**Automatic blood coagulation analyzer**

**Who needs it**
Hospital central laboratories that now spread their clotting tests over several bench machines and lose output when one stops.

**Output**
- 1,000 tests an hour. Plasma is warmed to 37 °C for 2 minutes; a clotting reading then averages 60 s.
- Reads clots in cloudy plasma, and colour or turbidity tests at 405 and 660 nm.
- Doses of 10 to 130 µL, with reagent delivered warm.
- A failure in any one dosing, handling or measuring mechanism leaves half the output and all 50 reagents available.

**Loading**
- 100 bar-coded tubes aboard, 13 × 75 mm.
- Reagent vials 22 × 50 mm, kept below 15 °C in a 28 °C room.
- 90 minutes at full output between loads of cuvettes and water.
- Our cuvettes: 8 × 30 mm with a 10 mm collar and a steel ball in a dished floor, linked in a chain. Reels hold 1,000 and are 340 mm across and 63 mm wide, with a 20 mm bore.
- Wash water and waste: up to 250 N each, containers included.
- Loading takes no more than 700 mm of the aisle in front.

**Where it stands**
- A bay 1.9 m wide, 1.15 m deep and 1.9 m high, with the operator's terminal, everything shut.
- At most 400 kg dry.
- 230 V by an IEC C14 inlet, at most 1,200 W.
- Carries a 24-inch touch terminal (VESA 100, 6 kg) and a keyboard tray that takes 50 N from the hands.

**Safety**
- IEC 61010-1. No powered part within reach presses with more than 150 N; whatever moves over the samples loses power when it is opened up.

**Making it**
- 100 a year, by a small maker of laboratory instruments.
- No moulding tools for pieces longer than 400 mm.
- Few fitters, so each unit must be testable before it goes into the whole.

**Design reasoning**

**One fast cell or two slower ones**

A single cell at 1,000 tests an hour has 3.6 s a test. Handling a cuvette twice takes eight vertical strokes; at 0.5 s each that is already 4 s. One cell would also stop everything when it fails. I therefore build two complete analyzers, each with 7.2 s a test. Side by side, two 1,020 mm cabinets are 2,040 mm wide, which is too much for the bay before the terminal is added. Stacked, they stand 1,725 mm high on a base that holds water and waste.

Each tier gets four racks of 15 tubes, 58 chilled vials in two coolers, and one reel. The full reagent set is in each tier, so either can work alone.

At 7.2 s a test, 24 warming places give 173 s. Ten channels for the ball method give 72 s each, which leaves 12 s beyond an average reading for changing and dosing. Two electromagnets swing the ball and a coil under the floor senses it, so cloudy plasma doesn't matter. Four more channels have lamps for 405 and 660 nm. One aluminium ring holds all fourteen, with 16 spare warming places and the waste hole.

**Dosing from above, handling from below**

One arm for sample and reagent would make six dips a test, two of them to wash. At about 120 mm each way and 300 mm/s they take 4.8 s, and the ways between them some 2.5 s, which uses up the 7.2 s before anything is drawn. I use two, on a shared pair of 15 mm rails 112 mm apart. The sample arm has one probe, the reagent arm two. A screw of 10 mm lead would need 4,800 rpm for 800 mm/s, so the long axes have toothed belts.

- **Arm X:** the reagent arm weighs about 4 kg. Reaching 800 mm/s in 0.1 s takes 4 × 8 = 32 N. The motor's 1.1 N·m on a 9.55 mm pitch radius gives 115 N at standstill, less at speed.
- **Arm Y:** about 1.6 kg to 600 mm/s in 0.1 s takes 10 N; 0.42 N·m on 6.37 mm gives 66 N.
- **Probe Z:** the same size of motor, without an encoder, lifts a 0.1 kg acetal carriage, which also insulates the probe for level sensing. A spring lets the probe give 6 mm if it strikes.

The beam is 12 × 68 mm 6061. A 1.6 kg probe plate with its lifts, 496 mm out, bends it down by FL³/3EI = 0.03 mm. Sideways it is only 12 mm thick and, with its own mass, gives about 1 mm at 8 m/s², so an arm must settle before its probe goes down.

Cuvettes move under the arms. One gripper slides along the incubator, the other turns over the ring, and they meet at one well. A single-start 2 mm lift screw at 1,200 rpm would take 1 s a stroke, 8 s a test. The two-start 4 mm screw halves that. With 0.28 N·m and about half lost in the thread, it pushes with 220 N. The sliding gripper's fixed finger is a hardened 420 steel knife that cuts the next cuvette's link as it comes down: 0.6 mm² at some 50 MPa is 30 N. The turning gripper has some 0.0004 kg·m² to bring to 360°/s in 0.1 s, which takes 0.03 N·m, against 1.26 N·m through its 3:1 belt.

The dosing pumps use the same lift bracket, with a self-locking 2 mm screw and a 4 mm ceramic piston. A 30 mm stroke moves 377 µL, and one full motor step 0.13 µL. The probe's 1.1 mm bore holds 152 µL over its 160 mm heated length, so a 130 µL dose fits.

**Loading from the front**

The reel reaches 425 mm above the tier's datum, the drawer fronts only 198 mm. The window must open before the reel can come out, so both panes swing up as one door. It weighs 2.9 kg with its centre 137 mm from the hinge: 4 N·m, against a 6 N·m worm gearmotor with a 7 N·m slip clutch. A 500 mm drawer travel brings the whole reel 30 mm clear of the cabinet. A star wheel draws the chain in with up to 0.42 N·m / 32 mm = 13 N, against a felt brake on the reel.

The tier drawers run on belts with 66 N at most. The base drawers carry 250 N each on 45 mm ball slides and move by rack and pinion: 1.1 N·m on 10 mm gives 110 N. They shut the last 100 mm at a third of the current.

With all eight drawers out, I estimate 360 N·m tipping the cabinet about its front feet: 240 from the base drawers, 110 from the tier drawers and 10 from hands on the keyboard tray. The remaining 235 kg, centred at mid-depth, holds it with about 840 N·m. That isn't enough if someone steps on the front of an open base drawer: 800 N, 660 mm out, adds 530 N·m and makes 890. The rear feet therefore slide into two brackets bolted to the laboratory's floor, at the cost of drilling it; bolted down itself, the cabinet couldn't be drawn forward to take off its rear covers. The missing 50 N·m, taken 740 mm behind the front feet, are 68 N; one bracket, sawn from 100 × 30 × 3 mm tube, bears them alone at about 70 MPa, against a yield of 235 MPa. Each foot stands on its bracket's lower wall, with 2 mm of play under the upper one.

The terminal hangs on a 28 × 2 mm S355 tube. Some 12 kg, 430 mm out, and 50 N of hands at the tray's far end, 700 mm out, make 86 N·m; at its front edge the load also twists the tube with about 30 N·m. The weakest section is the spigot inside the tube, 23.6 mm outside and 18 mm inside, at about 105 MPa.

**What 100 a year allows**

Three frames of 30 × 30 × 2 mm S235 tube are sawn, drilled in jigs and welded. Sleeves keep the M8 stacking bolts from crushing the tubes. Brackets and drawers are laser-cut, bent steel. Grippers, wells and arms need true positions, so they are milled 6061. The grippers stand on dowels and the heated blocks on pilots, all in reamed holes of one 8 mm deck plate.

The side covers, 837 mm high, are too long for moulding. They are vacuum formed, and shaped so that a left one is a right one upside down: one tool makes all four. The 452 mm base fronts are formed too, with cemented blocks for their screws. The tier fronts and racks fit the 400 mm limit and are moulded; at eight racks a machine, their tool makes 800 a year. The cuvette funnel has a closed, curved channel and is printed in PA12.

Rails, motors, slides, liquid pumps, supplies, sensors and Peltier modules are bought.

**Wires, water and assembly**

Arm cables and tubes run in drag chains. Mains runs in the left rear corner, with a branch across to each tier's switch in the right side covers, and liquids go down the right; a splash wall parts pumps from supplies, and trays with leak sensors lie under the pumps and the wash blocks. Each tier has its own switch, supplies and boards.

The base is built first, with its drawers. Each tier is then fitted with deck, gantry, drawers, grippers, heated blocks, arms, back wall, liquid pumps and door, and is run alone before stacking. That takes a switched test lead and test tanks, since the mains inlet is in the lower rear cover, the tanks are in the base and the tiers' switches in the side covers. Covers and terminal come last, and in the laboratory the cabinet is pushed back into its floor brackets, its rear lifted 4 mm with a lever. For service the rear covers come off, and a probe pulls out upward once its carriage is down and its set screw loose.

**Check against the brief**

- **1,000 tests an hour: to be tested.** The sliding gripper needs about 5.4 s of its 7.2 s before acceleration. The arms can't pass each other: while the reagent arm is over a cooler the sample arm can't reach the incubator, and for the left cooler it must leave the racks too. The arms' settling time also counts. Tests that also stop in the ring's warming places cost the turning gripper 2 s more. A timetable of both arms, with their dosing, warming and washing times, has to be worked out before release.
- **Warming and reading time:** met, 173 s and 72 s. Whether the plasma reaches 37 °C in that time, and the clot, colour and turbidity readings: to be tested.
- **Doses:** range met; accuracy at 10 µL and delivery temperature to be tested.
- **Half output after a failure:** met for dosing, handling and measuring, subject to the rate above. The terminal and tanks are shared, and losing one of them affects both tiers. Switching tier A off also cuts tier B off from the terminal, whose network cable reaches B only through A's control board; B must get a connection of its own.
- **Tubes and reagents:** met, 120 tubes in all and 58 vials in each tier. The second reagent probe stops 10 mm short of the front row of vials, so only the first can use that row.
- **Below 15 °C:** to be tested.
- **90 minutes between loads:** cuvettes last 2 hours, but at 1,600 of them, after 96 minutes, the feed stops unless the bin has been emptied. Filling to 21 L leaves 14 mL of water a test; whether that washes well enough is to be tested.
- **250 N for water and for waste:** met, 216 N of water with its canister, and at most 245 N of waste with canister, bin and used cuvettes. A full 25 L canister alone weighs 257 N. The wash canister is therefore a narrower one, 205 mm wide, that brims at 21 L. The waste canister's float stops the wash pump at 21.5 L, and the controller stops the cuvette feed at 1,600 cuvettes since the terminal was last told that the bin is empty. At 1.1 g for a cuvette with its liquid, the waste side then weighs at most 211 + 12 + 5 + 17 = 245 N. The 5 N left are 5 mm of level; that the float switches within them is to be tested, and if it doesn't, it must be set lower.
- **Aisle:** met, 603 mm.
- **Bay:** met, about 1.71 × 1.05 × 1.73 m with the floor brackets. The depth left over is needed behind for exhaust air.
- **400 kg:** met by estimate, 300 kg dry. A full count of pieces may reach 340 kg; to be weighed.
- **1,200 W: to be tested.** Two tiers at 480 W (350 W for motion and heat, 130 W for cooling) and the terminal at 65 W make 1,025 W, or 1,165 W from the mains at 88% efficiency. The C14 inlet is met: it is rated 10 A, and this draws about 5 A.
- **Terminal and tray:** VESA 100 met; strength met at the spigot, 105 MPa against the 355 MPa at which S355 yields. How far the tray sags under the hands is to be tested.
- **150 N:** met by motor force at the drawers, 110 N in the base and 66 N in a tier, and under the closing door's lower edge, about 37 N. At the door's sides the clutch's 7 N·m and the 4 N·m of the door's weight would pass 150 N within some 75 mm of the hinge. A guard plate on each cheek therefore keeps fingers from the opening's edge out to 90 mm, where 11 N·m press with 122 N. The gripper lifts press harder; opening the door cuts their power, and a partition shuts them off from an open cooler drawer.
- **Arms lose power when opened:** met at the door, by two relays in series. Missed with a rack or a cooler drawer out: only the controller keeps a probe from coming down there, which is to be tested. Safety switches at the lanes and cooler drawers must open the same relays; the tier then stops while it is loaded. What that takes from the output has to be worked out, and so has the switches' place in lanes 27 mm apart, beside holding magnets that can upset a magnetic switch. They have no brakes, so their coasting is to be tested. There is no separate emergency stop; each tier's rocker cuts its drives, and the base drawers lose power only with both off, or with the main switch at the back. That stays open until the risk assessment is done; if it asks for a stop within reach, a button that cuts both tiers and the base drawers must be added.
- **IEC 61010-1 as a whole:** to be tested.
- **Tooling and bench testing:** met, with the test lead and tanks; the longest moulded piece is the 378 mm rack. The moulding tools are not costed.

New reels must be threaded by hand, which I accept for a simpler feed.

I have yet to put into the model below the safety switches at the lanes and cooler drawers, and tier B's own connection to the terminal. I won't release it before they are in.

design.py (build123d, millimetres) builds the pieces and their assembly, and ends with product, the parts list, where each made piece names the folder of its shop programs. Its other words: bodies: what moves as one, the first standing still; joins: how the copies of a body hold; joints: a tree, each at 0 in the pose drawn; stops: copies that meet at the end of a range; couples: gears, screws, belts and cables; springs: their two ends; cables: drawn only; order: each copy with the way it comes from, and how far; show: about six seconds of the product at work; carries: the load of its use; yearly: how many are made in a year; spec: the ratings, loads, sizes and flows of such a product; drives: what moves each axis; tools: tool points with their payload. Part 1 of 7:

FILE: design.py
"""Two-tier automatic blood coagulation analyzer: two like analyzers, A above B, on a base with a wash and a waste drawer."""

import functools
import itertools
import math
from collections import defaultdict
from contextlib import contextmanager
from dataclasses import dataclass

from build123d import *


# ---------------------------------------------------------------- Cabinet
WIDTH, HEIGHT = 1020, 1725
HALF = WIDTH / 2
OPENING = 455  # from the middle to each front post
SKIRT, SEAM, GAP = 47, 885, 2
TIERS = {"B": 460, "A": 1070}  # the datum of each tier; heights within a tier count from it

COVER_WALL, COVER_DEPTH, COVER_CORNER, COVER_DRAFT = 4, 647, 26, 1
COVER_HEIGHT = SEAM - GAP / 2 - SKIRT
SCOOP_FRONT, SCOOP_REAR, SCOOP_DEPTH, SCOOP_CORNER, SCOOP_SLOPE, SCOOP_LIP = 168, 520, 20, 28, 10, 11
SCOOP_HALF_FRONT, SCOOP_HALF_REAR = 240, 266
RIB_PITCH, RIB_HEIGHT, RIB_END, RIB_CREST = 143, 5, 490, 10
ROCKER_Y, ROCKER_FROM_SEAM, ROCKER_CUTOUT = 196, 40, (50, 38)
ROCKER_Z = {"B": SEAM - ROCKER_FROM_SEAM, "A": SEAM + ROCKER_FROM_SEAM}
COVER_BLOCK, COVER_TAB_Y, COVER_PIN = (20, 40), (64, 635), 5  # how the side covers are held
COVER_SCREW_X = HALF - COVER_WALL - COVER_BLOCK[0] / 2
REAR_SHEET, REAR_INSET, REAR_SKIRT = 1, 4, 59
VENT_D, VENT_PITCH, VENT_Y, VENT_COLUMNS, VENT_ROWS = 5, 16, 742, 8, 48
TOP_SHEET, BEARER_FLANGE = 1.2, 25
TOP = HEIGHT - TOP_SHEET
FASCIA_SHEET, FASCIA_BOTTOM, FASCIA_RETURN, RAIL_TOP = 1.5, 524, 12, 604
FASCIA_LIP, FASCIA_RELIEF = 7, 531  # the door's top edge swings behind the lower lip
STRIP_Z, STRIP_SET_BACK = (1608, 1712), 1.5

FOOT_D, FOOT_HEIGHT, FOOT_TOP, FOOT_THREAD = 70, 22, 86, 16
FRONT_FOOT_X, REAR_FOOT_Y, FOOT_BUSH, FOOT_COLLAR = 413, 800, 21, 2.5
FLOOR_BRACKET, FLOOR_BRACKET_Y, FLOOR_BRACKET_HALF, FLOOR_ANCHORS = (100, 30), (-31, -20, 63), 40, [(-25, 45), (25, 45)]  # its tube; the rest counts from a rear foot's axis

# Frames of square tube
TUBE, TUBE_WALL, TUBE_CORNER = 30, 2, 3
INNER = 454
OUTER, FRAME_X = INNER + TUBE, INNER + TUBE / 2
FRONT_Y, MID_Y, REAR_Y = FRAME_Y = (60, 635, 832)
FRAME_FRONT, FRAME_BACK = FRONT_Y - TUBE / 2, REAR_Y + TUBE / 2
SILL_Z, BASE_TOP_Z = 77, 437
RING_Z, TIE_Z = 7, 587
STACK_BOLT_Y, SLEEVE = (170, 570), (9, 12)  # and the sleeves that keep these bolts from crushing the tubes
WELD_BUSH, BUSH_LENGTH = {4: 7, 5: 8}, 8  # holes for the threaded bushes; no screw goes into a tube's wall
DECK_SCREW_X, TIE_SCREW_X = (-301, -153, 153, 301), (-440, -150, 150, 440)
BASE_COVER_Z, LOW_COVER_Z, HIGH_COVER_Z = 150, 398, 541
BASE_REAR_Z, REAR_SCREW_Z = 200, (100, 380, 480)
FASCIA_SCREW_Z = (560, TIE_Z)

# ---------------------------------------------------------------- Fronts and door
FRONT_DEPTH, FRONT_WALL, FRONT_HEIGHT, FRONT_CROWN, FRONT_EDGE = 24, 3, 198, 18, 6
FORMED_PAINT = 0.06  # primer and paint on a vacuum-formed face
GROOVE_Z, GROOVE_HALF, GROOVE_DEPTH = 148, 13, 12
BUTTON_Z, BUTTON_HOLE = 90, 22
REEL_X, LEFT_X, BAY_X, RIGHT_X, SERVICE_X = -369, -233, -127.5, 8, 272
REEL_WIDTH, LEFT_WIDTH, BAY_WIDTH, RIGHT_WIDTH, SERVICE_WIDTH = 168, 100, 107, 162, 362
SERVICE_BRACKETS = (-100, 100)
BAY_HEIGHT = 118
BRACKET_Y, BOSS_X, TALL_BOSSES, LOW_BOSSES, BRACKET_SCREW_Y = 30, 20, (20, 94), (20, 66), 48
BASE_X, BASE_FRONT_WIDTH, BASE_FRONT_Z, BASE_GROOVE_Z, BASE_BUTTON_Z = 227, 452, (57, 451), 335, 389
BASE_BUTTON_X = {"Wash": LEFT_X + BASE_X, "Waste": SERVICE_X - BASE_X}  # each under a button of the tiers
PANEL_BLOCK, BASE_BLOCK_X, BASE_BLOCK_Z = 28, 180, (125, 400)

PANE_HALF, PANE_HEIGHT, PANE_SHEET, PANE_CURL, PANE_BOTTOM, PANE_BEVEL = 453, 160, 4, 8, 200, 2.5
PANE_TOP = PANE_BOTTOM + 2 * PANE_HEIGHT + GAP
PANE_SCREW_X, PANE_SCREW_Y = (-400, 0, 400), 18
PANE_SLOT, PANE_SLOTS = 3, [(x, PANE_SCREW_Y) for x in PANE_SCREW_X if x]  # the middle screw places a pane; the outer ones lie in slots, so that it can grow along its bar
DOOR_Y, DOOR_Z, DOOR_SWING = 25, 500, 80  # the hinge lies so high that the slot above the door stays under 5 mm
CHEEK_X, CHEEK, CHEEK_DEPTH, CHEEK_PIN_DEPTH = 440, 10, 36, 23
BAR_Y, BAR_WIDTH, BAR_HEIGHT, BAR_SCREWS = 19, 14, 10, 3.5
BAR_Z = (PANE_BOTTOM + PANE_SHEET + BAR_HEIGHT / 2, PANE_TOP - PANE_SHEET - BAR_HEIGHT / 2)
DOOR_BRACKET_Z, DOOR_BRACKET_HOLE, GEARBOX_HOLES = (532, 554), 7, (16, 32)
DOOR_SWITCH, DOOR_SWITCH_X, DOOR_SWITCH_Y, DOOR_SWITCH_SCREWS = (36, 12, 12), 360, 46, 11
DOOR_GUARD_R, DOOR_GUARD_FRONT, DOOR_GUARD_DROP, DOOR_GUARD_SCREWS = 90, 8, 10, [(20, 430), (20, 474)]  # nearer the hinge than 75 the door could press with over 150 N

# ---------------------------------------------------------------- Terminal
TERMINAL_X, ARM_Y, ARM_Z, ARM_D, ARM_WALL, ARM_BEND, ARM_TOP = -920, 215, 796, 28, 2, 160, 1362
ARM_START, SPIGOT_END, ARM_BOLT_X = OUTER + 6, 580, 535
MONITOR, MONITOR_Y, MONITOR_Z, BEZEL, VESA = (520, 350), 68, 1342, 12, 100
STAND_Y, STAND_SHEET, STAND_HALF, STAND_LEG, STAND_BAR, KNUCKLE_SCREWS = 133, 5, 78, 34, 32, 24
KNUCKLE_HALF, KNUCKLE_CAP, BOLT_FIT, CORD_GRIP, CORD_OFFSET = 22, 6, 6.1, 20, 6
KNUCKLE_TOP = ARM_TOP - MONITOR_Z + KNUCKLE_CAP
TRAY_HALF, TRAY_Y, TRAY_BOW, TRAY_TOP = 270, (-160, 78), 28, 1124
TRAY_BLOCKS = [(x, y) for x in (-180, 180) for y in (-100, 30)]
TRAY_BOTTOM = TRAY_TOP - FRONT_WALL - PANEL_BLOCK

# ---------------------------------------------------------------- Inside of a tier
SHEET, PLATE = 2, 3  # the two steel gauges
DECK, DECK_T = 30, 8
LID, LID_SHEET, LID_LEFT = 200, 1.5, -332
LID_TOP = LID + LID_SHEET
LID_POSTS = [(-301, 90), (-301, 440), (-301, 595), (91, 90), (64, 440), (150, 595), (422, 90), (422, 330), (422, 595)]
LINER_SHEET, LINER_Y, LINER_HALF, LINER_SCREWS, LINER_FOOT = 1, 343, 265, 200, 22
WALL_Y, WALL_Z, WALL_SCREW_Z = MID_Y + TUBE / 2, (90, 456), (115, 280, 430)
POST_D, POST_THREAD, PILOT_D, PILOT_DEPTH, DOWEL = 12, 17, 8, 3, (5, 16)
DOWEL_SLOT, DOWEL_DEPTH = 1, DOWEL[1] - DECK_T + 2  # a slot is so much longer than its dowel is thick
CABLE_HOLES = [(-420, 780), (420, 780)]
GUARD_SHEET = 1.5  # splash wall, board guard and partition
GROMMETS = {"Head": (14, SHEET), "Guard": (14, GUARD_SHEET), "Carrier": (18, SHEET), "Deck": (48, DECK_T), "Wall": (52, SHEET)}  # hole and sheet
ARM_CABLE_HOLE, DRAWER_CABLE_HOLE = (232, 420), (-12, 68)
X_SENSOR_HOLE, Z_SENSOR_HOLE, DOOR_SWITCH_HOLE = 442, 560, 67

DRAWER_TRAVEL, CHANNEL_HALF, CHANNEL_TOP, CARRIER_TOP = 500, 46, 76, 80  # out, the whole reel stands 30 in front of the cabinet
CHANNEL_Y, CARRIER_Y, SLIDE_Y, SLIDE_Z = (32, 705), (28, 650), 36, 55.5
DRAWER_MOTOR_Y, DRAWER_IDLER_Y, DRAWER_CLAMP_Y, DRAWER_BELT_Z = 680, 100, 632, 53
CHANNEL_SCREWS, IDLER_FOOT_SCREWS = [(x, y) for x in (-20, 20) for y in (180, 600)], [(-2, DRAWER_IDLER_Y + s * 14) for s in (-1, 1)]
DRAWER_SENSOR = (-30, 650)
SLIDE_T = 12.7
CARRIER_HALF = CHANNEL_HALF - SHEET - SLIDE_T

REEL_Y, REEL_Z, REEL_D, REEL_BORE, REEL_FACES = 300, 255, 340, 20, (-58.2, 4.8)
REEL_STAND_X, REEL_STAND_SCREWS = 7, [(20, 240), (20, 360)]
REEL_BRAKE, REEL_BRAKE_SQUEEZE = 8, 1.2  # soft and thick, so that it presses alike on a narrow reel and a wide one
REEL_MIDDLE = REEL_X + sum(REEL_FACES) / 2
REWIND_DEPTH, REWIND_SHAFT, REWIND_END, REWIND_SCREWS = 25, (8, 18), -68, [(u, v) for u in (-9, 9) for v in (-24, 9)]
SPINDLE_GAP, SPINDLE_SET = 0.5, 10  # from the stand to the spindle's flange, and to its set screw

VIAL_D, VIAL_LENGTH, VIAL_TILT, VIAL_PITCH, VIAL_COLUMN, VIAL_Y, VIAL_Z = 22, 50, 8, 30, 34, 90, 132
COOLERS = {"Left": (2, 11), "Right": (4, 9)}  # columns and rows: 58 reagents
SINK_Y, SINK_HALF, SINK_TOP, SINK_RIB, SINK_FAN = (125, 390), 30, 122, 16, 28
SINK_SCREW_Y, COOLER_SCREW_Y, PELTIER_Y, PELTIER = (140, 370), (135, 225, 315), (180, 270), 40
COLD_Z, FOAM, PAN_SHEET, PELTIER_LEAD_X = (126, 158), 5, 1, -34
THERMISTOR, COOLER_THERMISTOR_Y = (3, 12), 103
# Condensate runs to the low side of each well, along a gutter through its column, and out by one port at the block's front
GUTTER, GUTTER_OFFSET, GUTTER_Z, COOLER_LID = 7, 5, 129, 3
COOLER_PORT, COOLER_PASSAGE, BARB_PORT, BARB_LENGTH = (GUTTER_OFFSET - VIAL_COLUMN / 2, 65, GUTTER_Z + 1.5), (5, 25), (6, 16), 12
# Behind each cooler's fan a duct takes its hot air out through the rear cover; room air comes in by the side vents and under the back wall
AIR_DUCT, AIR_DUCT_WALL, AIR_DUCT_Y, AIR_DUCT_Z, AIR_DUCT_POST_Y = 40, 1.5, (SINK_Y[1] + SINK_FAN + 6, 845), 102, (718, 800)  # it starts behind both pans
AIR_DUCT_X, LOW_POST_TOP = (LEFT_X, RIGHT_X), AIR_DUCT_Z - AIR_DUCT / 2

LANE_PITCH, LANE_Z, LANE_FLOOR, LANE_Y = 27, (112, 124), 120, (30, 425)
LANE_X = [(k - 1.5) * LANE_PITCH for k in range(4)]
LANE_POSTS = [(x, y) for x in (LANE_X[0], LANE_X[-1]) for y in (110, 350)]
RACK_WIDTH, RACK_HANDLE, RACK_END, RACK_TOP, RACK_WALL, RACK_DRAFT, SAMPLE_HOLE = 22, 25.5, 378, 176, 2.6, 0.7, 13.6
RACK_FILLET = RACK_WALL / 2  # in its inside corners
TUBE_Y, SAMPLE_D, SAMPLE_LENGTH, SAMPLE_Z = [85 + 20 * k for k in range(15)], 13, 75, 123
SCANNER_X, SCANNER_Y, MIRROR_Y = -58.5, 436, 50  # the beam runs forward beside the lanes, then across them
SCANNER_SCREWS = [(SCANNER_X + s * 12, SCANNER_Y) for s in (-1, 1)]
KEEPER_T, KEEPER_Z, MAGNET, MAGNET_Z, MAGNET_LEAD, LANE_SENSOR_Z = 2.5, (126, 170), (25, 20), 140, 8, 163
LOCK_BAR_Y, LOCK_BAR_SCREWS = RACK_END + KEEPER_T + MAGNET[1], [(s * LANE_PITCH, 414) for s in (-1, 1)]

CUVETTE_D, CUVETTE_LENGTH, CUVETTE_COLLAR, WELL_D, WELL_DEPTH, WELL_LEAD_IN = 8, 30, 10, 8.3, 17, 0.7
HOT_Z, HOT_TOP = 174, LID - 3  # incubator, detector ring and feeder; air parts them from the deck cover
WELL_FLOOR = HOT_TOP - WELL_DEPTH
CUVETTE_FLOOR, CUVETTE_DISH, BALL_D = 1.5, 12, 2.5  # the ball rolls in a dish of this radius, and so swings at 3.7 Hz
LINE_X, PICKUP_Y = 222, 450
WARM_Y = [425 - 13 * k for k in range(25)]  # 24 warming places and the hand-over
INCUBATOR_POSTS = [(204, 125), (204, 410)]
RING_X, RING_Y, RING_R, RING_BAND, RING_FIRST, RING_STEP, RING_CUT = 300, 250, 90, (75, 112), 13, 8, 236
RING_WELLS = sorted(s * (RING_FIRST + k * RING_STEP) for s in (-1, 1) for k in range(15))  # 16 warming places, and these:
BEAD_WELLS, OPTICAL_WELLS = RING_WELLS[15:25], RING_WELLS[25:29]
RING_POST_R, RING_POST_ANGLES, OPTIC_Z = 104, (-122, -21, 122), 185
COIL, COIL_POLE, COIL_OFFSET = (8, 14), (3, 3.7), 9  # across and long, the same of its pole tip, and from the well's axis to the winding
COIL_Z = WELL_FLOOR + CUVETTE_FLOOR + BALL_D / 2
WASTE_BORE, WASTE_LEAD_IN = 17, 1.2  # a cut cuvette measures 13.9 over the stubs of its links
PICK_UP, RING_HEATER, RING_HEATER_Z, RING_THERMISTOR = (5, 5.8), 122, (188.5, 196.5), (107, 65)  # the heater's half angle; the thermistor's radius and angle
STAR_R, STAR_POCKETS, STAR_SENSOR_R = 32, 15, 30
CHAIN_PITCH, LINK, LINK_Z = round(math.tau * STAR_R / STAR_POCKETS, 1), (2, 0.3), 24  # the cuvettes are moulded in a chain; a link lies under each collar
KNIFE_T, KNIFE_WIDTH, KNIFE_Z, KNIFE_BEVEL, KNIFE_SCREWS, KNIFE_SLOT = 1.5, 8, 202.2, 25, 4.5, (2, 2)
STAR_Y = PICKUP_Y + STAR_R
TRACK_Y, TRACK_X, TRACK_POST_X = STAR_Y + STAR_R, (-345, 182), (-301, -110, 165)
TRACK_POST_Y = TRACK_Y + 11
FEEDER_POSTS = [(270, 452), (270, 514)]
FUNNEL_WALL, FUNNEL_FLANGE, FUNNEL_SCREWS = 3, 8, [(TRACK_Y + 13, z) for z in (180, 191)]
FUNNEL_BEND, FUNNEL_ROOF, FUNNEL_FLOOR = 34, 26.5, 57.8  # the radii that the links, the cuvettes' rims and their floors run on
FUNNEL_SLOT, FUNNEL_EXIT, TRACK_LEAD_IN = CUVETTE_COLLAR + 0.8, 9, (0.8, 5)
FUNNEL_MOUTH, FUNNEL_Y, FUNNEL_THROAT, FUNNEL_TOP, FUNNEL_LIP, FUNNEL_FLARE = 68, 476, 250, 282, 28, 10
# Optical sensors look for a cuvette in the track, in each gripper and in the waste hole, and for the level in the bin
EYE_D, EYE, TRACK_EYE, HEAD_EYE, WASTE_EYE, BIN_EYE = 3, -5, (141, 186), -3.5, (110.5, 182), (300, 141)
WASH_Z, WASH_SCREWS, WASH_DRAIN_Z, WASH_OVERFLOW_Z = 116, 26, 125, 160
WASH_MOUTH, WASH_RIM, WASH_CUP, WASH_DRAIN, WASH_DRAIN_X = 12, 184, (3.5, 14), 8, -8
TRAY_T, TRAY_WALL, TRAY_PAD, LEAK_SENSOR = 12, 3, 12, (24, 14, 8)  # drip trays
DRIP_TRAY, DRIP_TRAY_POSTS, DRIP_SENSOR = (326, 450, 402, 496), [(372, 450), (410, 450)], (391, 478)
PUMP_TRAY = [(34, 738), (190, 738), (190, 644), (446, 644), (446, 745), (391, 745), (391, 800), (34, 800)]  # under all pumps, valves and their hoses
PUMP_SENSORS = [(118, 787), (350, 690)]
SPLASH_X, SPLASH_Y, SPLASH_TOP, SPLASH_SCREWS, SPLASH_HOLE = 32, (708, 845), 250, [(22, 745), (22, 812)], (731, 58)
BOARD_GUARD_X, BOARD_GUARD_Y, BOARD_GUARD_Z, BOARD_GUARD_FOOT, BOARD_GUARD_SCREWS = 201, 722, (250, 452), 385, [(212, z) for z in (270, 350)]
# Used cuvettes drop through a chute from each tier into the bin, nowhere flatter than 45 degrees
CHUTE_D, CHUTE_X, CHUTE_Y, CHUTE_Z = 22, 335, {"B": 165, "A": 140}, 395  # where the chutes end
CHUTE_DECK_HOLES, CHUTE_LINER_HOLES = [(365, 212), (381, CHUTE_Y["A"])], [(RING_Y, 68), (CHUTE_Y["A"], 170)]

GANTRY_Y, GANTRY_Z, GANTRY_T, GANTRY_HALF, GANTRY_RAILS = 610, 527, 10, 75, 56
GANTRY_SCREWS, TIE_OFFSET = 68, 8
SADDLE_T, SADDLE_HALF = 8, (38, 72)
ARM_BUMPER = (6, 130, 4)  # between the two saddles: the arms meet on it before anything else
BEAM_T, BEAM_Z, BEAM_FRONT, BEAM_RAIL_Z, BEAM_SCREW_Z, BEAM_DOWEL_Z = 12, (470, 538), 62, 522, (481, 504, 527), (492.5, 515.5)
PARK_Y, Y_CLAMP_OFFSET = 440, 25
PROBE_PLATE_T, PROBE_PLATE_Z, PROBE_PLATE_HALF = 6, (305, 594), 52
Z_RAIL_V, PROBE_V, PROBE_W, PROBE_TIP, PROBE_TOP = 10.5, 10, 16, 285, 543
PROBE_TUBE, SHEATH, SHEATH_Z = (1.1, 1.9), (2, 4), (PROBE_TIP + 15, PROBE_TOP - 6)  # inside and outside
NOZZLE, NOZZLE_LENGTH, NOZZLE_TAPER = (0.5, 0.9), 3, 2  # its bore, and the outside of its tip
# A spring seats each probe's collar in a window of its carriage, and gives way if the tip strikes
PROBE_WINDOW, PROBE_GIVE, COLLAR_D, COLLAR_NECK, COLLAR_BODY, COLLAR_SLEEVE = (20, 9), 6, 8, 1.6, 5, 5
PROBE_SPRING_D, PROBE_SPRING_WIRE, PROBE_SPRING_FREE, PROBE_SPRING_COILS = 6.4, 0.5, 18, 6
PROBE_SPRING_FITTED = PROBE_WINDOW[0] - COLLAR_NECK - COLLAR_BODY
PROBE_CARRIAGE_T, PROBE_GUIDE_Z, PROBE_GUIDE_SCREWS, LEVEL_SCREWS = 12, 310, (5, 15), [(-14, 19), (14, 19)]
FLAG_SHEET, PROBE_FLAG_SCREW = 1, (7, 3.5)
# Drag chains: the X chains lie in a trough on the back wall, the Y chains hang under the beams
CHAIN_END, CHAIN_END_SCREWS, CHAIN_MIDDLE = (24, 22, 22), 5, 13
CHAIN_Y, CHAIN_Z, Y_CHAIN_Z = {"sample": 590, "reagent": 622}, (372, 447), 394  # the faces that the X chains end on, and the lower end of a Y chain
CHAIN_ANGLE_Z = 379
CHAIN_TROUGH_X, CHAIN_TROUGH_SCREWS = (-445, 208), [(x, 390) for x in (-434, -225, -15, 195)]
CHAIN_BRACKET_X, CHAIN_BRACKET_SCREWS = -28, [(552, 478), (563, 478)]

SLIDE_PLATE_X, SLIDE_PLATE_T, SLIDE_PLATE_Y, SLIDE_PLATE_TOP, SLIDE_RAIL_Z = 108, 8, (62, 530), 163, 128
SLIDE_PLATE_SCREW_Y, SLIDE_PLATE_DOWEL_Y = (120, 300, 455), (150, 425)
PARTITION_Y, PARTITION_SCREWS, PARTITION_HOLE = (28, 645), [(y, z) for y in (180, 440) for z in (60, 150)], (570, 56)
LIFT_Z, LIFT_HALF, LIFT_SCREW, LIFT_RAIL_Z, LIFT_LEDGE, LIFT_TOOL = (68, 177), 24, 31, 86, 129, 55
LIFT_TRAVEL, DOSE_TRAVEL = 40, 30
LIFT_LEAD, DOSE_LEAD, SCREW_RPM = 4, 2, 1200  # a gripper's screw has two starts, and its motor's detent holds it without power
LIFT_SENSOR, CARRIAGE_T, KNIFE_SETTING = (15, 149), 5, 3
POST_SCREWS, HEAD_Z, HEAD_T, JAW_BOTTOM, JAW_OPEN, JAW_BITE, PLUNGER_Z = 6, 222, 6, 204.5, 2, 0.8, 213
SOLENOID_X, SOLENOID_SCREW_X, JAW_BACK = (-40, -20), (-36, -24), -12
COLUMN_W, TURN_CENTRES, TURN_BELT_Z, TURN_SWING, HOUSING_PCD, HOUSING_Z = 66, 50.4, 150, 150, 27, 96
TURN_SENSOR, TURN_FLAG_R, TURN_FLAG_ANGLES = (43, 18.5), 28.5, (45, 200)
LIFT_STAND_T, LIFT_STAND_TOP = 16, 150
LIFT_STAND_SCREWS, LIFT_STAND_DOWELS = ([(-LIFT_STAND_T / 2, s * y) for s in (-1, 1)] for y in (7, 18))

PUMP_X, PUMP_RISE, SHELF_Z, SHELF_SCREW_Z, PUMP_HEAD_TOP, PUMP_HEAD_SCREWS = (300, 350, 400), 130, 185, 210, 252, 15
LIQUID_PUMPS, LIQUID_PUMP_FEET = {"condensate": (80, 765), "sample drain": (156, 765), "reagent drain": (232, 765), "wash": (345, 765)}, 26
PUMP_FEET = [(x + s * LIQUID_PUMP_FEET, y) for x, y in LIQUID_PUMPS.values() for s in (-1, 1)]
SUPPLY_X, SUPPLY_Z, SUPPLY_HOLES, BASE_SUPPLY_AT = (-335, -105), 185, (150, 50), (-200, 320)
STANDOFF = 8
# Boards: length, width, and where they stand
BOARD_T, BOARD_HOLE_INSET, BOARD_MIDDLE_HOLES = 1.6, 5, (96, 35)
MOTION_BOARD, CONTROL_BOARD, DETECTOR_BOARD, LEVEL_BOARD = (190, 80), (330, 110), (150, 80), (38, 28)
MOTION_BOARDS, CONTROL_AT, DETECTOR_AT = [(-330, 410), (-120, 410), (90, 410)], (-285, 305), (375, 345)
BASE_BOARD_AT = (-200, 787)
# Their sockets, from the middle of each board
MOTION_SOCKETS = {"motor": [(30 * k - 75, 28) for k in range(6)], "sensor": [(30 * k - 75, -20) for k in range(6)], "feed": [(-66, -32)]}
CONTROL_ROW = [24 * k - 144 for k in range(13)]
CONTROL_SOCKETS = {
    "cooling": [(u, 47) for u in CONTROL_ROW[:6]],
    "output": [(u, 47) for u in CONTROL_ROW[6:]] + [(u, 21) for u in CONTROL_ROW[:12]],
    "door input": [(CONTROL_ROW[0], -5)],
    "input": [(u, -5) for u in CONTROL_ROW[1:]],
    "cuvette input": [(u, -47) for u in (12, 88)],
    "bus": [(u, -47) for u in CONTROL_ROW[:5]],
    **{name: [(u, -47)] for name, u in (("door output", -20), ("network", 64), ("12 V in", 112), ("24 V in", 138))},
}
DETECTOR_SOCKETS = {"coil": [(25 * k - 50, v) for v in (30, 8) for k in range(5)], "optic": [(20 * k - 20, -14) for k in range(4)], "detector feed": [(40, -32)]}
LEVEL_SOCKETS = {"level": [(-16, 6)], "heater output": [(16, 6)]}
FAN_Z, FAN_HOLES, INLET_AT, EARTH_STUD, COVER_EARTH, WALL_EARTH = 240, 105, (-380, 130), (-340, 770), (-300, 120), (-90, 275)

# Base drawers
BASE_TRAVEL, FLOOR_SHEET, BOX_SHEET = 600, 1.5, 2
FLOOR = SILL_Z + TUBE / 2 + FLOOR_SHEET
TROUGH_HALF, TROUGH_TOP, TROUGH_Y, BASE_SLIDE_Z = 165, 152, (34, 746), 126.5
BOX_HALF, BOX_Z, BOX_Y = TROUGH_HALF - SHEET - SLIDE_T, (101, 240), (FRONT_WALL + PANEL_BLOCK + BOX_SHEET, 730)
MODULE, PINION_TEETH, PINION_Y, PINION_Z, GEAR_FACE, BACKLASH = 1, 20, 120, 164, 8, 0.15
RACK_Y, RACK_HEIGHT, RACK_SCREW_Y = (100, 728), 13, (130, 415, 700)
PITCH_Z = PINION_Z + MODULE * PINION_TEETH / 2
MOTOR_PLATE_T, MOTOR_PLATE_SCREWS = 8, [(PINION_Y - 23, 116), (PINION_Y + 23, 116)]
BASE_SENSOR, BASE_FLAG, BASE_FLAG_Z = (0, 738), (24, 12), 104  # shut, the flag lies 3 over the sensor's face
PINION_GUARD_GAP, PINION_GUARD_SCREWS = 1.5, [(PINION_Y + s * 26, PINION_Z) for s in (-1, 1)]
GROMMET_Z = BASE_BUTTON_Z - 19

# ---------------------------------------------------------------- Standard parts
CLEAR = {3: 3.4, 4: 4.5, 5: 5.5, 6: 6.6, 8: 9}
COUNTERSINK_R = 3.4  # for an M3 head
COARSE_M4 = 4.8  # ISO 273 coarse, for screws far apart
COUNTERBORE = {3: (6, 3.2), 4: (7.5, 4.2)}
CLINCH, CLINCH_ROOM = {3: 4.2, 4: 5.4}, 9  # holes for the clinch nuts in sheet under 3 mm, and room for one in the piece below
PITCH = {3: 0.5, 4: 0.7, 5: 0.8, 6: 1, 8: 1.25, 16: 2, 22: 1}
NEMA17_HOLES, NEMA17_PILOT, NEMA23_HOLES, NEMA23_PILOT = 31, 22, 47.14, 38.1
BELT_PITCH, BELT_WIDTH, BELT_T, BELT_BACK, BELT_BELOW = 2, 6, 1.38, 0.63, 5  # GT2; its middle runs 5 under the carriage
CLAMP_HALF, CLAMP_DEPTH, CLAMP_SCREWS, CLAMP_SET_SCREWS, CLAMP_LANE, CLAMP_SLOT = 14, 9.3, 10, 4, 8, (1.6, 8.1)
BUFFER_D, BUFFER_STUD, SENSOR, SENSOR_SCREW, LOCK_WASHER = 8, 2.6, (8, 18, 5.5), 4, 0.45
STOP_D, STOP_STUD, OVERRUN, RAIL_SPARE = 10, 5.5, 3, 4  # a belt axis may run past its rest; at its stops the block still has rail ahead
SENSOR_GAP, BARREL, WASHER = 2.5, (5, 25), 1  # from a home sensor's face to the metal that passes over it


@dataclass(frozen=True)
class Guide:
    """A miniature profile rail and its block."""

    name: str
    rail: float
    rail_height: float
    pitch: float
    seat: float  # height at which the rail's screws bear
    width: float
    length: float
    height: float
    holes: tuple


MGN9 = Guide("MGN9H", 9, 6.5, 20, 3, 20, 40, 10, (16, 15))
MGN12 = Guide("MGN12H", 12, 8, 25, 3.5, 27, 45, 13, (20, 20))
MGN15 = Guide("MGN15H", 15, 10, 40, 5.5, 32, 58, 16, (25, 25))
RAIL_HOLE = 3.5  # for M3, in MGN9, MGN12 and MGN15 rails alike


@dataclass(frozen=True)
class BallSlide:
    """A telescopic ball slide; the screws count from its front end."""

    name: str
    height: float
    length: float
    travel: float
    fixed_screws: tuple
    moving_screws: tuple


TIER_SLIDE = BallSlide("Drawer slide", 35, 600, DRAWER_TRAVEL, (24, 290, 580), (40, 500))
BASE_SLIDE = BallSlide("Base slide", 45, 700, BASE_TRAVEL, (24, 340, 680), (40, 330, 600))


@dataclass(frozen=True)
class BeltAxis:
    """A belt beside a rail, on the face of a plate: x along the travel, y across it, z out of the plate."""

    name: str
    guide: Guide
    plate: float
    teeth: int
    motor: float
    idler: float
    y: float  # of the pulleys
    side: int  # the run that is clamped
    clamp: float
    travel: tuple
    sensor: tuple  # the carriage's edge, or its flag, comes over it at one end of the travel

    @property
    def run(self):
        return self.y + self.side * (pulley_radius(self.teeth) + BELT_T / 2)

    @property
    def lane(self):
        return self.run + self.side * CLAMP_LANE

    @property
    def buffers(self):
        reach = CLAMP_HALF + STOP_D / 2
        return [(self.clamp + self.travel[0] - reach, self.lane), (self.clamp + self.travel[1] + reach, self.lane)]


def pulley_radius(teeth):
    """Over the teeth of a GT2 pulley."""
    return round(teeth * BELT_PITCH / math.tau - 0.254, 2)


def rail_for(axis, block_at, used):
    return axis.guide, axis.guide.length + axis.travel[1] - axis.travel[0] + 2 * RAIL_SPARE, block_at + sum(axis.travel) / 2, used


X_TRAVEL, X_HOME = (-685, OVERRUN), SADDLE_HALF[0] - SENSOR[0] / 2 - OVERRUN  # each saddle covers its sensor before the outer stop
X_AXES = {kind: BeltAxis("X", MGN15, GANTRY_T, 30, s * 345, -s * 420, s * 16, s, clamp, X_TRAVEL, (clamp + X_TRAVEL[s < 0] - s * X_HOME, -s * 20)) for kind, s, clamp in (("sample", 1, 308), ("reagent", -1, 392))}
Y_AXIS = BeltAxis("Y", MGN12, BEAM_T, 20, 520, 84, -25, -1, PARK_Y + Y_CLAMP_OFFSET, (-350, OVERRUN), (PARK_Y + PROBE_PLATE_HALF - 2, 0))
Z_AXES = {side: BeltAxis("Z", MGN9, PROBE_PLATE_T, 20, 571, 318, side * 29.5, side, 510, (-160, OVERRUN), (545, side * Z_RAIL_V)) for side in (1, -1)}
SLIDE_AXIS = BeltAxis("Gripper", MGN12, SLIDE_PLATE_T, 20, 505, 74, -28, -1, PICKUP_Y, (-350, OVERRUN), (PICKUP_Y + LIFT_HALF - 2, 24))
PROBES = {"reagent": {"z1": 1, "z2": -1}, "sample": {"z": 1}}  # and the side of the plate that each stands on
# Each rail: its guide, length, middle, and the holes that take a screw, counted from its start
X_RAILS = (MGN15, 2 * (X_AXES["reagent"].clamp + OVERRUN + RAIL_SPARE) + MGN15.length, 0, (0, 3, 6, 9, 12, 15, 17, 21))
Y_RAILS = rail_for(Y_AXIS, PARK_Y, (0, 4, 8, 12, 15))
Z_RAILS = rail_for(Z_AXES[1], Z_AXES[1].clamp, (0, 3, 6, 8))
SLIDE_RAILS = rail_for(SLIDE_AXIS, PICKUP_Y, (0, 4, 8, 12, 15))
LIFT_RAILS = {travel: (MGN9, MGN9.length + travel, LIFT_RAIL_Z + (MGN9.length + travel) / 2, (0, 2)) for travel in (LIFT_TRAVEL, DOSE_TRAVEL)}
RAIL_START = 10  # to the first hole
BEAM_BACK = GANTRY_Y - MGN15.height - SADDLE_T
PROBE_OFFSET = BEAM_T / 2 + MGN12.height + PROBE_PLATE_T + PROBE_W
WASH_X = [axis.clamp + PROBE_OFFSET for axis in X_AXES.values()]
X_CHAIN_ENDS = {kind: (axis.clamp + axis.travel[0] / 2, CHAIN_Y[kind]) for kind, axis in X_AXES.items()}  # the fixed ends, half way along the travel
Y_CHAIN_END = PARK_Y + Y_AXIS.travel[0] / 2
SLIDE_REACH = LINE_X - SLIDE_PLATE_X - MGN12.height - LIFT_TOOL
DRAWER_RUN_Z = DRAWER_BELT_Z + pulley_radius(20) + BELT_T / 2
SHORT_SPACER = MGN12.height - 2 * BELT_BELOW
DRAWER_BELT_X = CARRIER_HALF - SHEET - SHORT_SPACER - BELT_BELOW

UP, DOWN, LEFT, RIGHT, FRONT, BACK = (0, 0, 1), (0, 0, -1), (-1, 0, 0), (1, 0, 0), (0, -1, 0), (0, 1, 0)
CUT = Mode.SUBTRACT


# ================================================================ Features, each used inside a BuildPart


def grid(across, along, x=0, y=0):
    """The four corners of a hole pattern."""
    return [(x + i * across / 2, y + k * along / 2) for i in (-1, 1) for k in (-1, 1)]


def polar(radius, angle, x=0, y=0):
    return x + radius * math.cos(math.radians(angle)), y + radius * math.sin(math.radians(angle))


def level(points, z):
    return [(x, y, z) for x, y in points]


def block(x0, x1, y0, y1, z0, z1, mode=Mode.ADD):
    with Locations((min(x0, x1), min(y0, y1), min(z0, z1))):
        Box(abs(x1 - x0), abs(y1 - y0), abs(z1 - z0), align=Align.MIN, mode=mode)


def rods(d, length, points, toward=UP, mode=Mode.ADD):
    with Locations(*[Plane(p, z_dir=toward).location for p in points]):
        Cylinder(d / 2, length, align=(Align.CENTER, Align.CENTER, Align.MIN), mode=mode)


def holes(d, depth, points, toward=DOWN):
    rods(d, depth, points, toward, CUT)


def counterbores(size, depth, points, toward=DOWN, sunk=None):
    """Holes for ISO 4762 screws."""
    holes(CLEAR[size], depth, points, toward)
    holes(COUNTERBORE[size][0], sunk or COUNTERBORE[size][1], points, toward)


def pointed_holes(d, depth, points, toward):
    """Blind holes that keep the point of their drill."""
    holes(d, depth, points, toward)
    with Locations(*[Plane(p, z_dir=toward).offset(depth).location for p in points]):
        Cone(d / 2, 0, 0.3 * d, align=(Align.CENTER, Align.CENTER, Align.MIN), mode=CUT)


def dowel_holes(depth, points, toward):
    """Reamed."""
    pointed_holes(DOWEL[0], depth, points, toward)


def dowel_slot(points, toward):
    """The room for the second of two dowels: it bears on the flanks, and is free toward the first."""
    first, second = map(Vector, points)
    with BuildPart(mode=Mode.PRIVATE) as room:
        with BuildSketch(Plane(second, x_dir=second - first, z_dir=toward)):
            SlotCenterToCenter(DOWEL_SLOT, DOWEL[0])
        extrude(amount=DOWEL_DEPTH)
    return room.part


def countersinks(depth, points, toward=DOWN):
    """Holes for ISO 10642 M3 screws."""
    with Locations(*[Plane(p, z_dir=toward).location for p in points]):
        Cone(COUNTERSINK_R, CLEAR[3] / 2, COUNTERSINK_R - CLEAR[3] / 2, align=(Align.CENTER, Align.CENTER, Align.MIN), mode=CUT)
    holes(CLEAR[3], depth, points, toward)


def outline(corners, plane=Plane.XY):
    """A sketch through corners, (a, b) or (a, b, radius) each."""
    with BuildSketch(plane) as sketch:
        Polygon(*[c[:2] for c in corners], align=None)
        for radius in {c[2] for c in corners if len(c) > 2 and c[2] > 0}:
            fillet([sketch.vertices().sort_by_distance((*c[:2], 0))[0] for c in corners if c[2:] == (radius,)], radius)
    return sketch.sketch


def prism(axis, start, end, corners, mode=Mode.ADD):
    """Extrudes an outline along an axis; its corners are (y, z) for X, (x, z) for Y and (x, y) for Z."""
    plane, toward = {"X": (Plane.YZ.offset(start), RIGHT), "Y": (Plane.XZ.offset(-start), BACK), "Z": (Plane.XY.offset(start), UP)}[axis]
    extrude(outline(corners, plane), end - start, dir=toward, mode=mode)


def rounded(a0, a1, b0, b1, radius):
    return [(a0, b0, radius), (a1, b0, radius), (a1, b1, radius), (a0, b1, radius)]


def inset(corners, by):
    """The line that runs at a distance to the left of an open line of corners, with its radii."""
    ways = [(Vector(*q[:2]) - Vector(*p[:2])).normalized() for p, q in zip(corners, corners[1:])]
    line = []
    for corner, a, b in zip(corners, [ways[0], *ways], [*ways, ways[-1]]):
        shift = (a + b) * (by / (1 + a.dot(b)))
        line.append((corner[0] - shift.Y, corner[1] + shift.X, *[r - math.copysign(by, a.cross(b).Z) for r in corner[2:]]))
    return line


def fold(axis, start, end, points, t, radius=None):
    """Bent sheet: points follow one face, and the metal lies to their left. Bends have an inside radius of one thickness."""
    radius, face = radius or t, [points[0]]
    for a, b, c in zip(points, points[1:], points[2:]):
        outside = (b[0] - a[0]) * (c[1] - b[1]) > (b[1] - a[1]) * (c[0] - b[0])
        face.append((*b, radius + t * outside))
    face.append(points[-1])
    prism(axis, start, end, face + inset(face, t)[::-1])


def ease(piece, t, radius):
    """Rounds the corners of a sheet's blank."""
    square = [face for face in piece.faces() if face.geom_type == GeomType.PLANE]
    fillet([e for e in piece.edges().filter_by(GeomType.LINE) if abs(e.length - t) < 1e-4 and sum(e in face.edges() for face in square) == 2], radius)


def slots(width, length, points, z0, z1, angle=0, mode=CUT):
    with BuildSketch(Plane.XY.offset(z0)) as sketch:
        with Locations(*points):
            SlotCenterToCenter(length, width, rotation=angle)
    extrude(sketch.sketch, z1 - z0, mode=mode)


def turned(profile, mode=Mode.ADD):
    """Revolves (radius, z) corners about z."""
    revolve(outline(profile, Plane.XZ), Axis.Z, mode=mode)


def hexagon(across, z0, z1, mode=Mode.ADD):
    prism("Z", z0, z1, [polar(across / math.sqrt(3), 60 * k) for k in range(6)], mode)


def tube(axis, start, end, height=TUBE):
    """Square tube about an axis."""
    a, b = TUBE / 2, height / 2
    prism(axis, start, end, rounded(-a, a, -b, b, TUBE_CORNER))
    prism(axis, start, end, rounded(TUBE_WALL - a, a - TUBE_WALL, TUBE_WALL - b, b - TUBE_WALL, TUBE_CORNER - TUBE_WALL), CUT)


# ================================================================ The list of pieces

PIECES, MAKERS = {}, {}
WHITE, SILVER, BLACK, FRAME_PAINT = "#eceded paint", "aluminium", "black plastic", "#8d9094 paint"
STEEL, TUBING, STRONG_STEEL, STAINLESS = "steel DC01", "mild steel S235", "structural steel S355", "stainless steel 304"
ALUMINIUM, ACETAL = "aluminium 6061-T6", "acetal (POM)"


def listed(name, entry):
    def register(function):
        PIECES[name], MAKERS[name] = entry, functools.cache(function)
        return MAKERS[name]

    return register


def made(name, material, finish, **more):
    return listed(name, {"folder": name.lower().replace(" ", "_"), "material": material, "finish": finish, **more})


def bought(name, what, finish, grams=None, **more):
    return listed(name, {"bought": what, "finish": finish, **({"grams": grams} if grams else {}), **more})


def threads(d, depth, points, toward=DOWN, male=False):
    return [{"male": male, "d": d, "pitch": PITCH[d], "from": p, "to": tuple(Vector(p) + Vector(toward) * depth)} for p in points]


# ================================================================ Covers


def scoop_depth(y):
    """The scoop in a side cover is deepest at the front and runs out to the rear."""
    left = (SCOOP_REAR - y) / (SCOOP_REAR - SCOOP_FRONT)
    return SCOOP_DEPTH * (0.55 * left + 0.45 * left**2)


@functools.cache
def scoop(wall):
    """What the scoop takes from a side cover's outer face (wall 0) or inner face."""
    flare = (SCOOP_HALF_REAR - SCOOP_HALF_FRONT) / (SCOOP_REAR - SCOOP_FRONT)
    rear, radius, steep = SCOOP_REAR + 20, SCOOP_LIP - wall, math.atan2(SCOOP_DEPTH, SCOOP_SLOPE)

    def rim(depth, wider=0):
        shrink = depth * SCOOP_SLOPE / SCOOP_DEPTH - wall * math.hypot(1, SCOOP_SLOPE / SCOOP_DEPTH) - wider
        front, near, far = SCOOP_FRONT + shrink, SCOOP_HALF_FRONT - shrink * (1 - flare), SCOOP_HALF_FRONT + flare * (rear - SCOOP_FRONT) - shrink
        return outline([(front, -near, SCOOP_CORNER - shrink), (rear, -far), (rear, far), (front, near, SCOOP_CORNER - shrink)], Plane.YZ.offset(-depth))

    with BuildPart() as hollow:
        lip = [rim(wall - 0.2 + radius * (math.cos(steep / 6) - math.cos(a)), radius * (1 - math.cos(steep - a)) / math.sin(steep)) for a in (steep / 6, steep * 0.6, steep)]
        loft(lip)
        loft([lip[-1], rim(SCOOP_DEPTH + wall + 2)], ruled=True)
        with BuildSketch(Plane.XY):
            with BuildLine():
                floor = ThreePointArc(*[(-scoop_depth(y) - wall, y) for y in (SCOOP_FRONT - 10, 350, rear + 5)])
                Polyline(floor @ 1, (10, rear + 5), (10, SCOOP_FRONT - 10), floor @ 0)
            make_face()
        extrude(amount=COVER_HEIGHT / 2, both=True, mode=Mode.INTERSECT)
        crest = [(RIB_HEIGHT * share - scoop_depth(y) - wall * 1.15, y) for y, share in ((SCOOP_FRONT - 10, 1), (330, 0.95), (RIB_END + 20, 0))]
        for z in (-RIB_PITCH, 0, RIB_PITCH):
            loft([outline([(x, z, RIB_CREST - wall), (x - 8, z + 14), (x - 8, z - 14)], Plane.XZ.offset(-y)) for x, y in crest], mode=CUT)
    return hollow.part


@functools.cache
def side_form(wall, beyond=0):
    """The body that a side cover's outer face (wall 0) or inner face bounds; x is 0 on the outside."""
    lip = OPENING - HALF - beyond
    face = inset([(lip, -COVER_DRAFT * beyond / (HALF - OPENING)), (0, COVER_DRAFT, COVER_CORNER), (0, COVER_DEPTH + beyond)], wall)
    with BuildPart() as form:
        prism("Z", -COVER_HEIGHT / 2 - beyond, COVER_HEIGHT / 2 + beyond, [*face, (lip, COVER_DEPTH + beyond)])
        add(scoop(wall), mode=CUT)
    return form.part


def side_cover(rocker=0, arm=False):
    """All four come off one tool; a left one is a right one upside down."""
    with BuildPart() as cover:
        add(side_form(0))
        add(side_form(COVER_WALL, 5), mode=CUT)
        if rocker:
            z, (long, high) = rocker * (SEAM - ROCKER_FROM_SEAM - SKIRT - COVER_HEIGHT / 2), ROCKER_CUTOUT
            prism("X", -2 * COVER_WALL, 0, rounded(ROCKER_Y - long / 2, ROCKER_Y + long / 2, z - high / 2, z + high / 2, 3), CUT)
        if arm:
            holes(ARM_D + 8, 2 * COVER_WALL, [(0, ARM_Y, SKIRT + COVER_HEIGHT / 2 - ARM_Z)], LEFT)
    return cover.part


@made("Lower right cover", "ABS V0", WHITE)  # the right covers house the mains rockers
def make_lower_right_cover():
    return side_cover(rocker=1)


@made("Upper right cover", "ABS V0", WHITE)
def make_upper_right_cover():
    return side_cover(rocker=-1)


@made("Lower left cover", "ABS", WHITE)
def make_lower_left_cover():
    return side_cover(arm=True)


@made("Upper left cover", "ABS", WHITE)
def make_upper_left_cover():
    return side_cover()


@made("Cover block", "ABS", "white plastic")
def make_cover_block():
    """Cemented into a side cover; takes a pin at the front, a screw at the rear"""
    side, high = COVER_BLOCK
    with BuildPart() as piece:
        block(-side / 2, side / 2, -side, 0, -high / 2, high / 2)
        holes(5, side, [(0, 0, 0)], FRONT)
    return piece.part


@made("Cover tab", STEEL, FRAME_PAINT)
def make_cover_tab():
    """Welded to a post"""
    with BuildPart() as tab:
        prism("Z", 0, PLATE, [(OUTER - COVER_SCREW_X, -14), (8, -14, 4), (8, 14, 4), (OUTER - COVER_SCREW_X, 14)])
        holes(CLEAR[5], PLATE, [(0, 0, PLATE)])
    return tab.part


@made("Panel block", "ABS", "white plastic")
def make_panel_block():
    """Cemented into a base front or the tray; takes its screw"""
    with BuildPart() as piece:
        rods(20, PANEL_BLOCK, [(0, 0, 0)])
        holes(4, 14, [(0, 0, 0)], UP)
    return piece.part

REAR_COVERS = {"Lower": ((REAR_SKIRT, SEAM - GAP / 2), "B", (BASE_REAR_Z, TIERS["B"] + REAR_SCREW_Z[0], TIERS["B"] + REAR_SCREW_Z[1])), "Upper": ((SEAM + GAP / 2, TOP), "A", (TIERS["B"] + REAR_SCREW_Z[2], TIERS["A"] + REAR_SCREW_Z[0], TIERS["A"] + REAR_SCREW_Z[2]))}
REAR_FACE = FRAME_BACK + REAR_SHEET
INLET_CUTOUT, INLET_SCREWS, FAN_GRILLE = (48, 28), 30, 7


def rear_cover(which):
    (low, high), tier, screw_z = REAR_COVERS[which]
    x = HALF - REAR_INSET
    with BuildPart() as cover:
        fold("Z", low, high, [(x, COVER_DEPTH + 1), (x, REAR_FACE), (-x, REAR_FACE), (-x, COVER_DEPTH + 1)], REAR_SHEET, 2)
        holes(VENT_D, WIDTH, [(HALF, VENT_Y + p.position.X, (low + high) / 2 + p.position.Y) for p in GridLocations(VENT_PITCH, VENT_PITCH, VENT_COLUMNS, VENT_ROWS).local_locations], LEFT)
        fan = TIERS[tier] + FAN_Z
        holes(10, 2, [(p.position.X, REAR_FACE, fan + p.position.Y) for p in GridLocations(14, 14, FAN_GRILLE, FAN_GRILLE).local_locations], FRONT)
        holes(CLEAR[4], 2, [(a, REAR_FACE, z) for a, z in grid(FAN_HOLES, FAN_HOLES, 0, fan) + [(s * FRAME_X, z) for s in (-1, 1) for z in screw_z] + [(COVER_EARTH[0], TIERS[tier] + COVER_EARTH[1])]], FRONT)
        holes(10, 2, [(x + p.position.X, REAR_FACE, TIERS[tier] + AIR_DUCT_Z + p.position.Y) for x in AIR_DUCT_X for p in GridLocations(13, 13, 3, 3).local_locations], FRONT)
        if which == "Lower":
            (a, z), (long, wide) = INLET_AT, INLET_CUTOUT
            block(a - long / 2, a + long / 2, FRAME_BACK, REAR_FACE, z - wide / 2, z + wide / 2, CUT)
            holes(CLEAR[4], 2, [(u, REAR_FACE, v) for u, v in [(a - INLET_SCREWS, z), (a + INLET_SCREWS, z), *grid(*SUPPLY_HOLES, *BASE_SUPPLY_AT)]], FRONT)
    return cover.part


@made("Lower rear cover", STEEL, WHITE)
def make_lower_rear_cover():
    return rear_cover("Lower")


@made("Upper rear cover", STEEL, WHITE)
def make_upper_rear_cover():
    return rear_cover("Upper")


@made("Top cover", STEEL, WHITE)
def make_top_cover():
    right = [(HALF, 0, COVER_CORNER), (HALF, COVER_DEPTH), (HALF - REAR_INSET, COVER_DEPTH + REAR_INSET), (HALF - REAR_INSET, REAR_FACE, 3)]
    with BuildPart() as cover:
        prism("Z", 0, TOP_SHEET, right + [(-c[0], *c[1:]) for c in right[::-1]])
    return cover.part


@made("Top bearer", STEEL, WHITE)
def make_top_bearer():
    """Spot welded under the top cover"""
    high, back = TOP - TIERS["A"] - TIE_Z - TUBE / 2, BEARER_FLANGE - 10
    with BuildPart() as bearer:
        fold("X", -OUTER, OUTER, [(-10, 0), (back, 0), (back, high), (-10, high)], SHEET)
        holes(CLEAR[8], SHEET, [(s * FRAME_X, 0, SHEET) for s in (-1, 1)])
    return bearer.part


def fascia(face, top):
    """A folded band across the front, whose ends reach back to the frame."""
    t, bend = FASCIA_SHEET, 2 * FASCIA_SHEET
    with BuildPart() as band:
        fold("X", bend - INNER, INNER - bend, [(FASCIA_RETURN, top), (face, top), (face, FASCIA_BOTTOM), (FASCIA_LIP, FASCIA_BOTTOM)], t)
        fold("Z", FASCIA_BOTTOM + bend, top - bend, [(-INNER, FRAME_FRONT + TUBE), (-INNER, face), (INNER, face), (INNER, FRAME_FRONT + TUBE)], t)
        block(-INNER, INNER, FASCIA_RETURN, FRAME_FRONT + TUBE, FASCIA_BOTTOM + bend, FASCIA_RELIEF, CUT)
        holes(CLEAR[4], WIDTH, [(HALF, FRONT_Y, z) for z in FASCIA_SCREW_Z], LEFT)
    return band.part


@made("Middle rail", STEEL, WHITE)
def make_middle_rail():
    return fascia(0, RAIL_TOP)


@made("Header", STEEL, WHITE)
def make_header():
    return fascia(STRIP_SET_BACK, TOP - TIERS["A"])


@made("Header strip", "aluminium 6063-T6", "#dfe1e4 paint")
def make_header_strip():
    half, bead = (STRIP_Z[1] - STRIP_Z[0]) / 2, 5
    upper = [(-2, half - bead - 1), (-3, half - bead, 0.5), (-3, half, 0.5), (0, half)]
    with BuildPart() as strip:
        prism("X", -PANE_HALF, PANE_HALF, [(c[0], -c[1], *c[2:]) for c in upper[::-1]] + upper)
    return strip.part


# ================================================================ Fronts


def front_line(bottom, top, groove, crown, back=FRONT_DEPTH, rise=1):
    """The face of a front from its top to its bottom, with the finger groove, as (y, z) corners."""
    root = GROOVE_HALF - 4
    lips = [(0, groove + GROOVE_HALF, FRONT_EDGE), (GROOVE_DEPTH, groove + root, 4), (GROOVE_DEPTH, groove - root, 4), (0, groove - GROOVE_HALF, FRONT_EDGE)] if groove else []
    lean = rise / FRONT_DEPTH  # draft
    return [(back, top + lean * (back - FRONT_DEPTH)), (0, top - rise, crown), *lips, (0, bottom + rise, FRONT_EDGE), (back, bottom - lean * (back - FRONT_DEPTH))]


@functools.cache
def front_form(width, bottom, top, groove, crown, edge, draft, wall=0, beyond=0):
    """The body that a front's outer face (wall 0) or inner face bounds, with draft all round."""
    back, half, lean = FRONT_DEPTH + beyond, width / 2 - wall, math.tan(math.radians(draft))
    with BuildPart() as form:
        prism("X", -half - 2, half + 2, inset(front_line(bottom, top, groove, crown, back, max(1, lean * FRONT_DEPTH)), wall))
        side = [(half + lean * (y - FRONT_DEPTH), y) for y in (-1, back + 1)]
        prism("Z", bottom - 2, top + 2, side + [(-x, y) for x, y in side[::-1]], Mode.INTERSECT)
        fillet([e for e in form.edges() if abs(e.center().X) > half - 2 and e.center().Y < back - 1], max(edge - wall, 0.6))
    return form.part


def tier_front_form(width, top=FRONT_HEIGHT, groove=GROOVE_Z, **inner):
    return front_form(width, 0, top, groove, FRONT_CROWN if groove else FRONT_EDGE, edge=2, draft=1, **inner)


def tier_front(width, boss_x, boss_z, top=FRONT_HEIGHT, groove=GROOVE_Z):
    seats, long = [(x + s * BOSS_X, BRACKET_Y, z) for x in boss_x for s in (-1, 1) for z in boss_z], BRACKET_Y - FRONT_WALL
    with BuildPart() as front:
        add(tier_front_form(width, top, groove))
        add(tier_front_form(width, top, groove, wall=FRONT_WALL, beyond=5), mode=CUT)
        with Locations(*[Plane(p, z_dir=FRONT).location for p in seats]):  # screw bosses
            Cone(3.3, 3.6, long + 1, align=(Align.CENTER, Align.CENTER, Align.MIN))
            Cone(1.4, 1.1, long, align=(Align.CENTER, Align.CENTER, Align.MIN), mode=CUT)
        holes(2.8, 12, seats, FRONT)
        if groove:
            holes(BUTTON_HOLE + 0.4, FRONT_WALL, [(0, 0, BUTTON_Z)], BACK)
    return front.part


DRAWER_BOSSES = [CARRIER_TOP + z for z in TALL_BOSSES]


@made("Reel front", "ABS", WHITE)
def make_reel_front():
    return tier_front(REEL_WIDTH, [0], DRAWER_BOSSES)


@made("Left cooler front", "ABS", WHITE)
def make_left_cooler_front():
    return tier_front(LEFT_WIDTH, [0], DRAWER_BOSSES)


@made("Right cooler front", "ABS", WHITE)
def make_right_cooler_front():
    return tier_front(RIGHT_WIDTH, [0], DRAWER_BOSSES)


@made("Service front", "ABS", WHITE)
def make_service_front():
    """Fixed; its button works the door."""
    return tier_front(SERVICE_WIDTH, SERVICE_BRACKETS, [DECK + TALL_BOSSES[0], DECK + TALL_BOSSES[1]])


@made("Bay panel", "ABS", WHITE)
def make_bay_panel():
    return tier_front(BAY_WIDTH, [0], [DECK + z for z in LOW_BOSSES], BAY_HEIGHT, None)


def front_bracket(bosses):
    half = BOSS_X + 8
    with BuildPart() as bracket:
        fold("X", -half, half, [(BRACKET_Y, bosses[-1] + 8), (BRACKET_Y, 0), (BRACKET_SCREW_Y + 7, 0)], PLATE)
        ease(bracket, PLATE, 3)
        holes(4.2, PLATE, [(s * BOSS_X, BRACKET_Y, z) for s in (-1, 1) for z in bosses], BACK)
        holes(CLEAR[4], PLATE, [(s * BOSS_X, BRACKET_SCREW_Y, PLATE) for s in (-1, 1)])
    return bracket.part


@made("Front bracket", TUBING, "zinc steel")
def make_front_bracket():
    return front_bracket(TALL_BOSSES)


@made("Bay bracket", TUBING, "zinc steel")
def make_bay_bracket():
    return front_bracket(LOW_BOSSES)


def base_front_form(wall, beyond=0):
    return front_form(BASE_FRONT_WIDTH, *BASE_FRONT_Z, BASE_GROOVE_Z, crown=12, edge=5, draft=3, wall=wall, beyond=beyond)


def base_front(which):
    with BuildPart() as front:
        add(base_front_form(0))
        add(base_front_form(FRONT_WALL, 5), mode=CUT)
        holes(BUTTON_HOLE + 0.5, FRONT_WALL, [(BASE_BUTTON_X[which], 0, BASE_BUTTON_Z)], BACK)
    return front.part


@made("Wash front", "ABS", WHITE)
def make_wash_front():
    return base_front("Wash")


@made("Waste front", "ABS", WHITE)
def make_waste_front():
    return base_front("Waste")


def drafted(corners, start, end, taper, mode=Mode.ADD):
    """Extrudes (y, z) corners both ways from the parting plane."""
    for s in (-1, 1):
        extrude(outline(corners, Plane.YZ.offset(s * start)), end - start, dir=(s, 0, 0), taper=taper, mode=mode)


def tube_nests():
    with BuildSketch(Plane.XY.offset(SAMPLE_Z)) as nests:
        with Locations(*[(0, y) for y in TUBE_Y]):
            RegularPolygon(SAMPLE_HOLE / 2, 8, major_radius=False, rotation=22.5)
    return nests.sketch
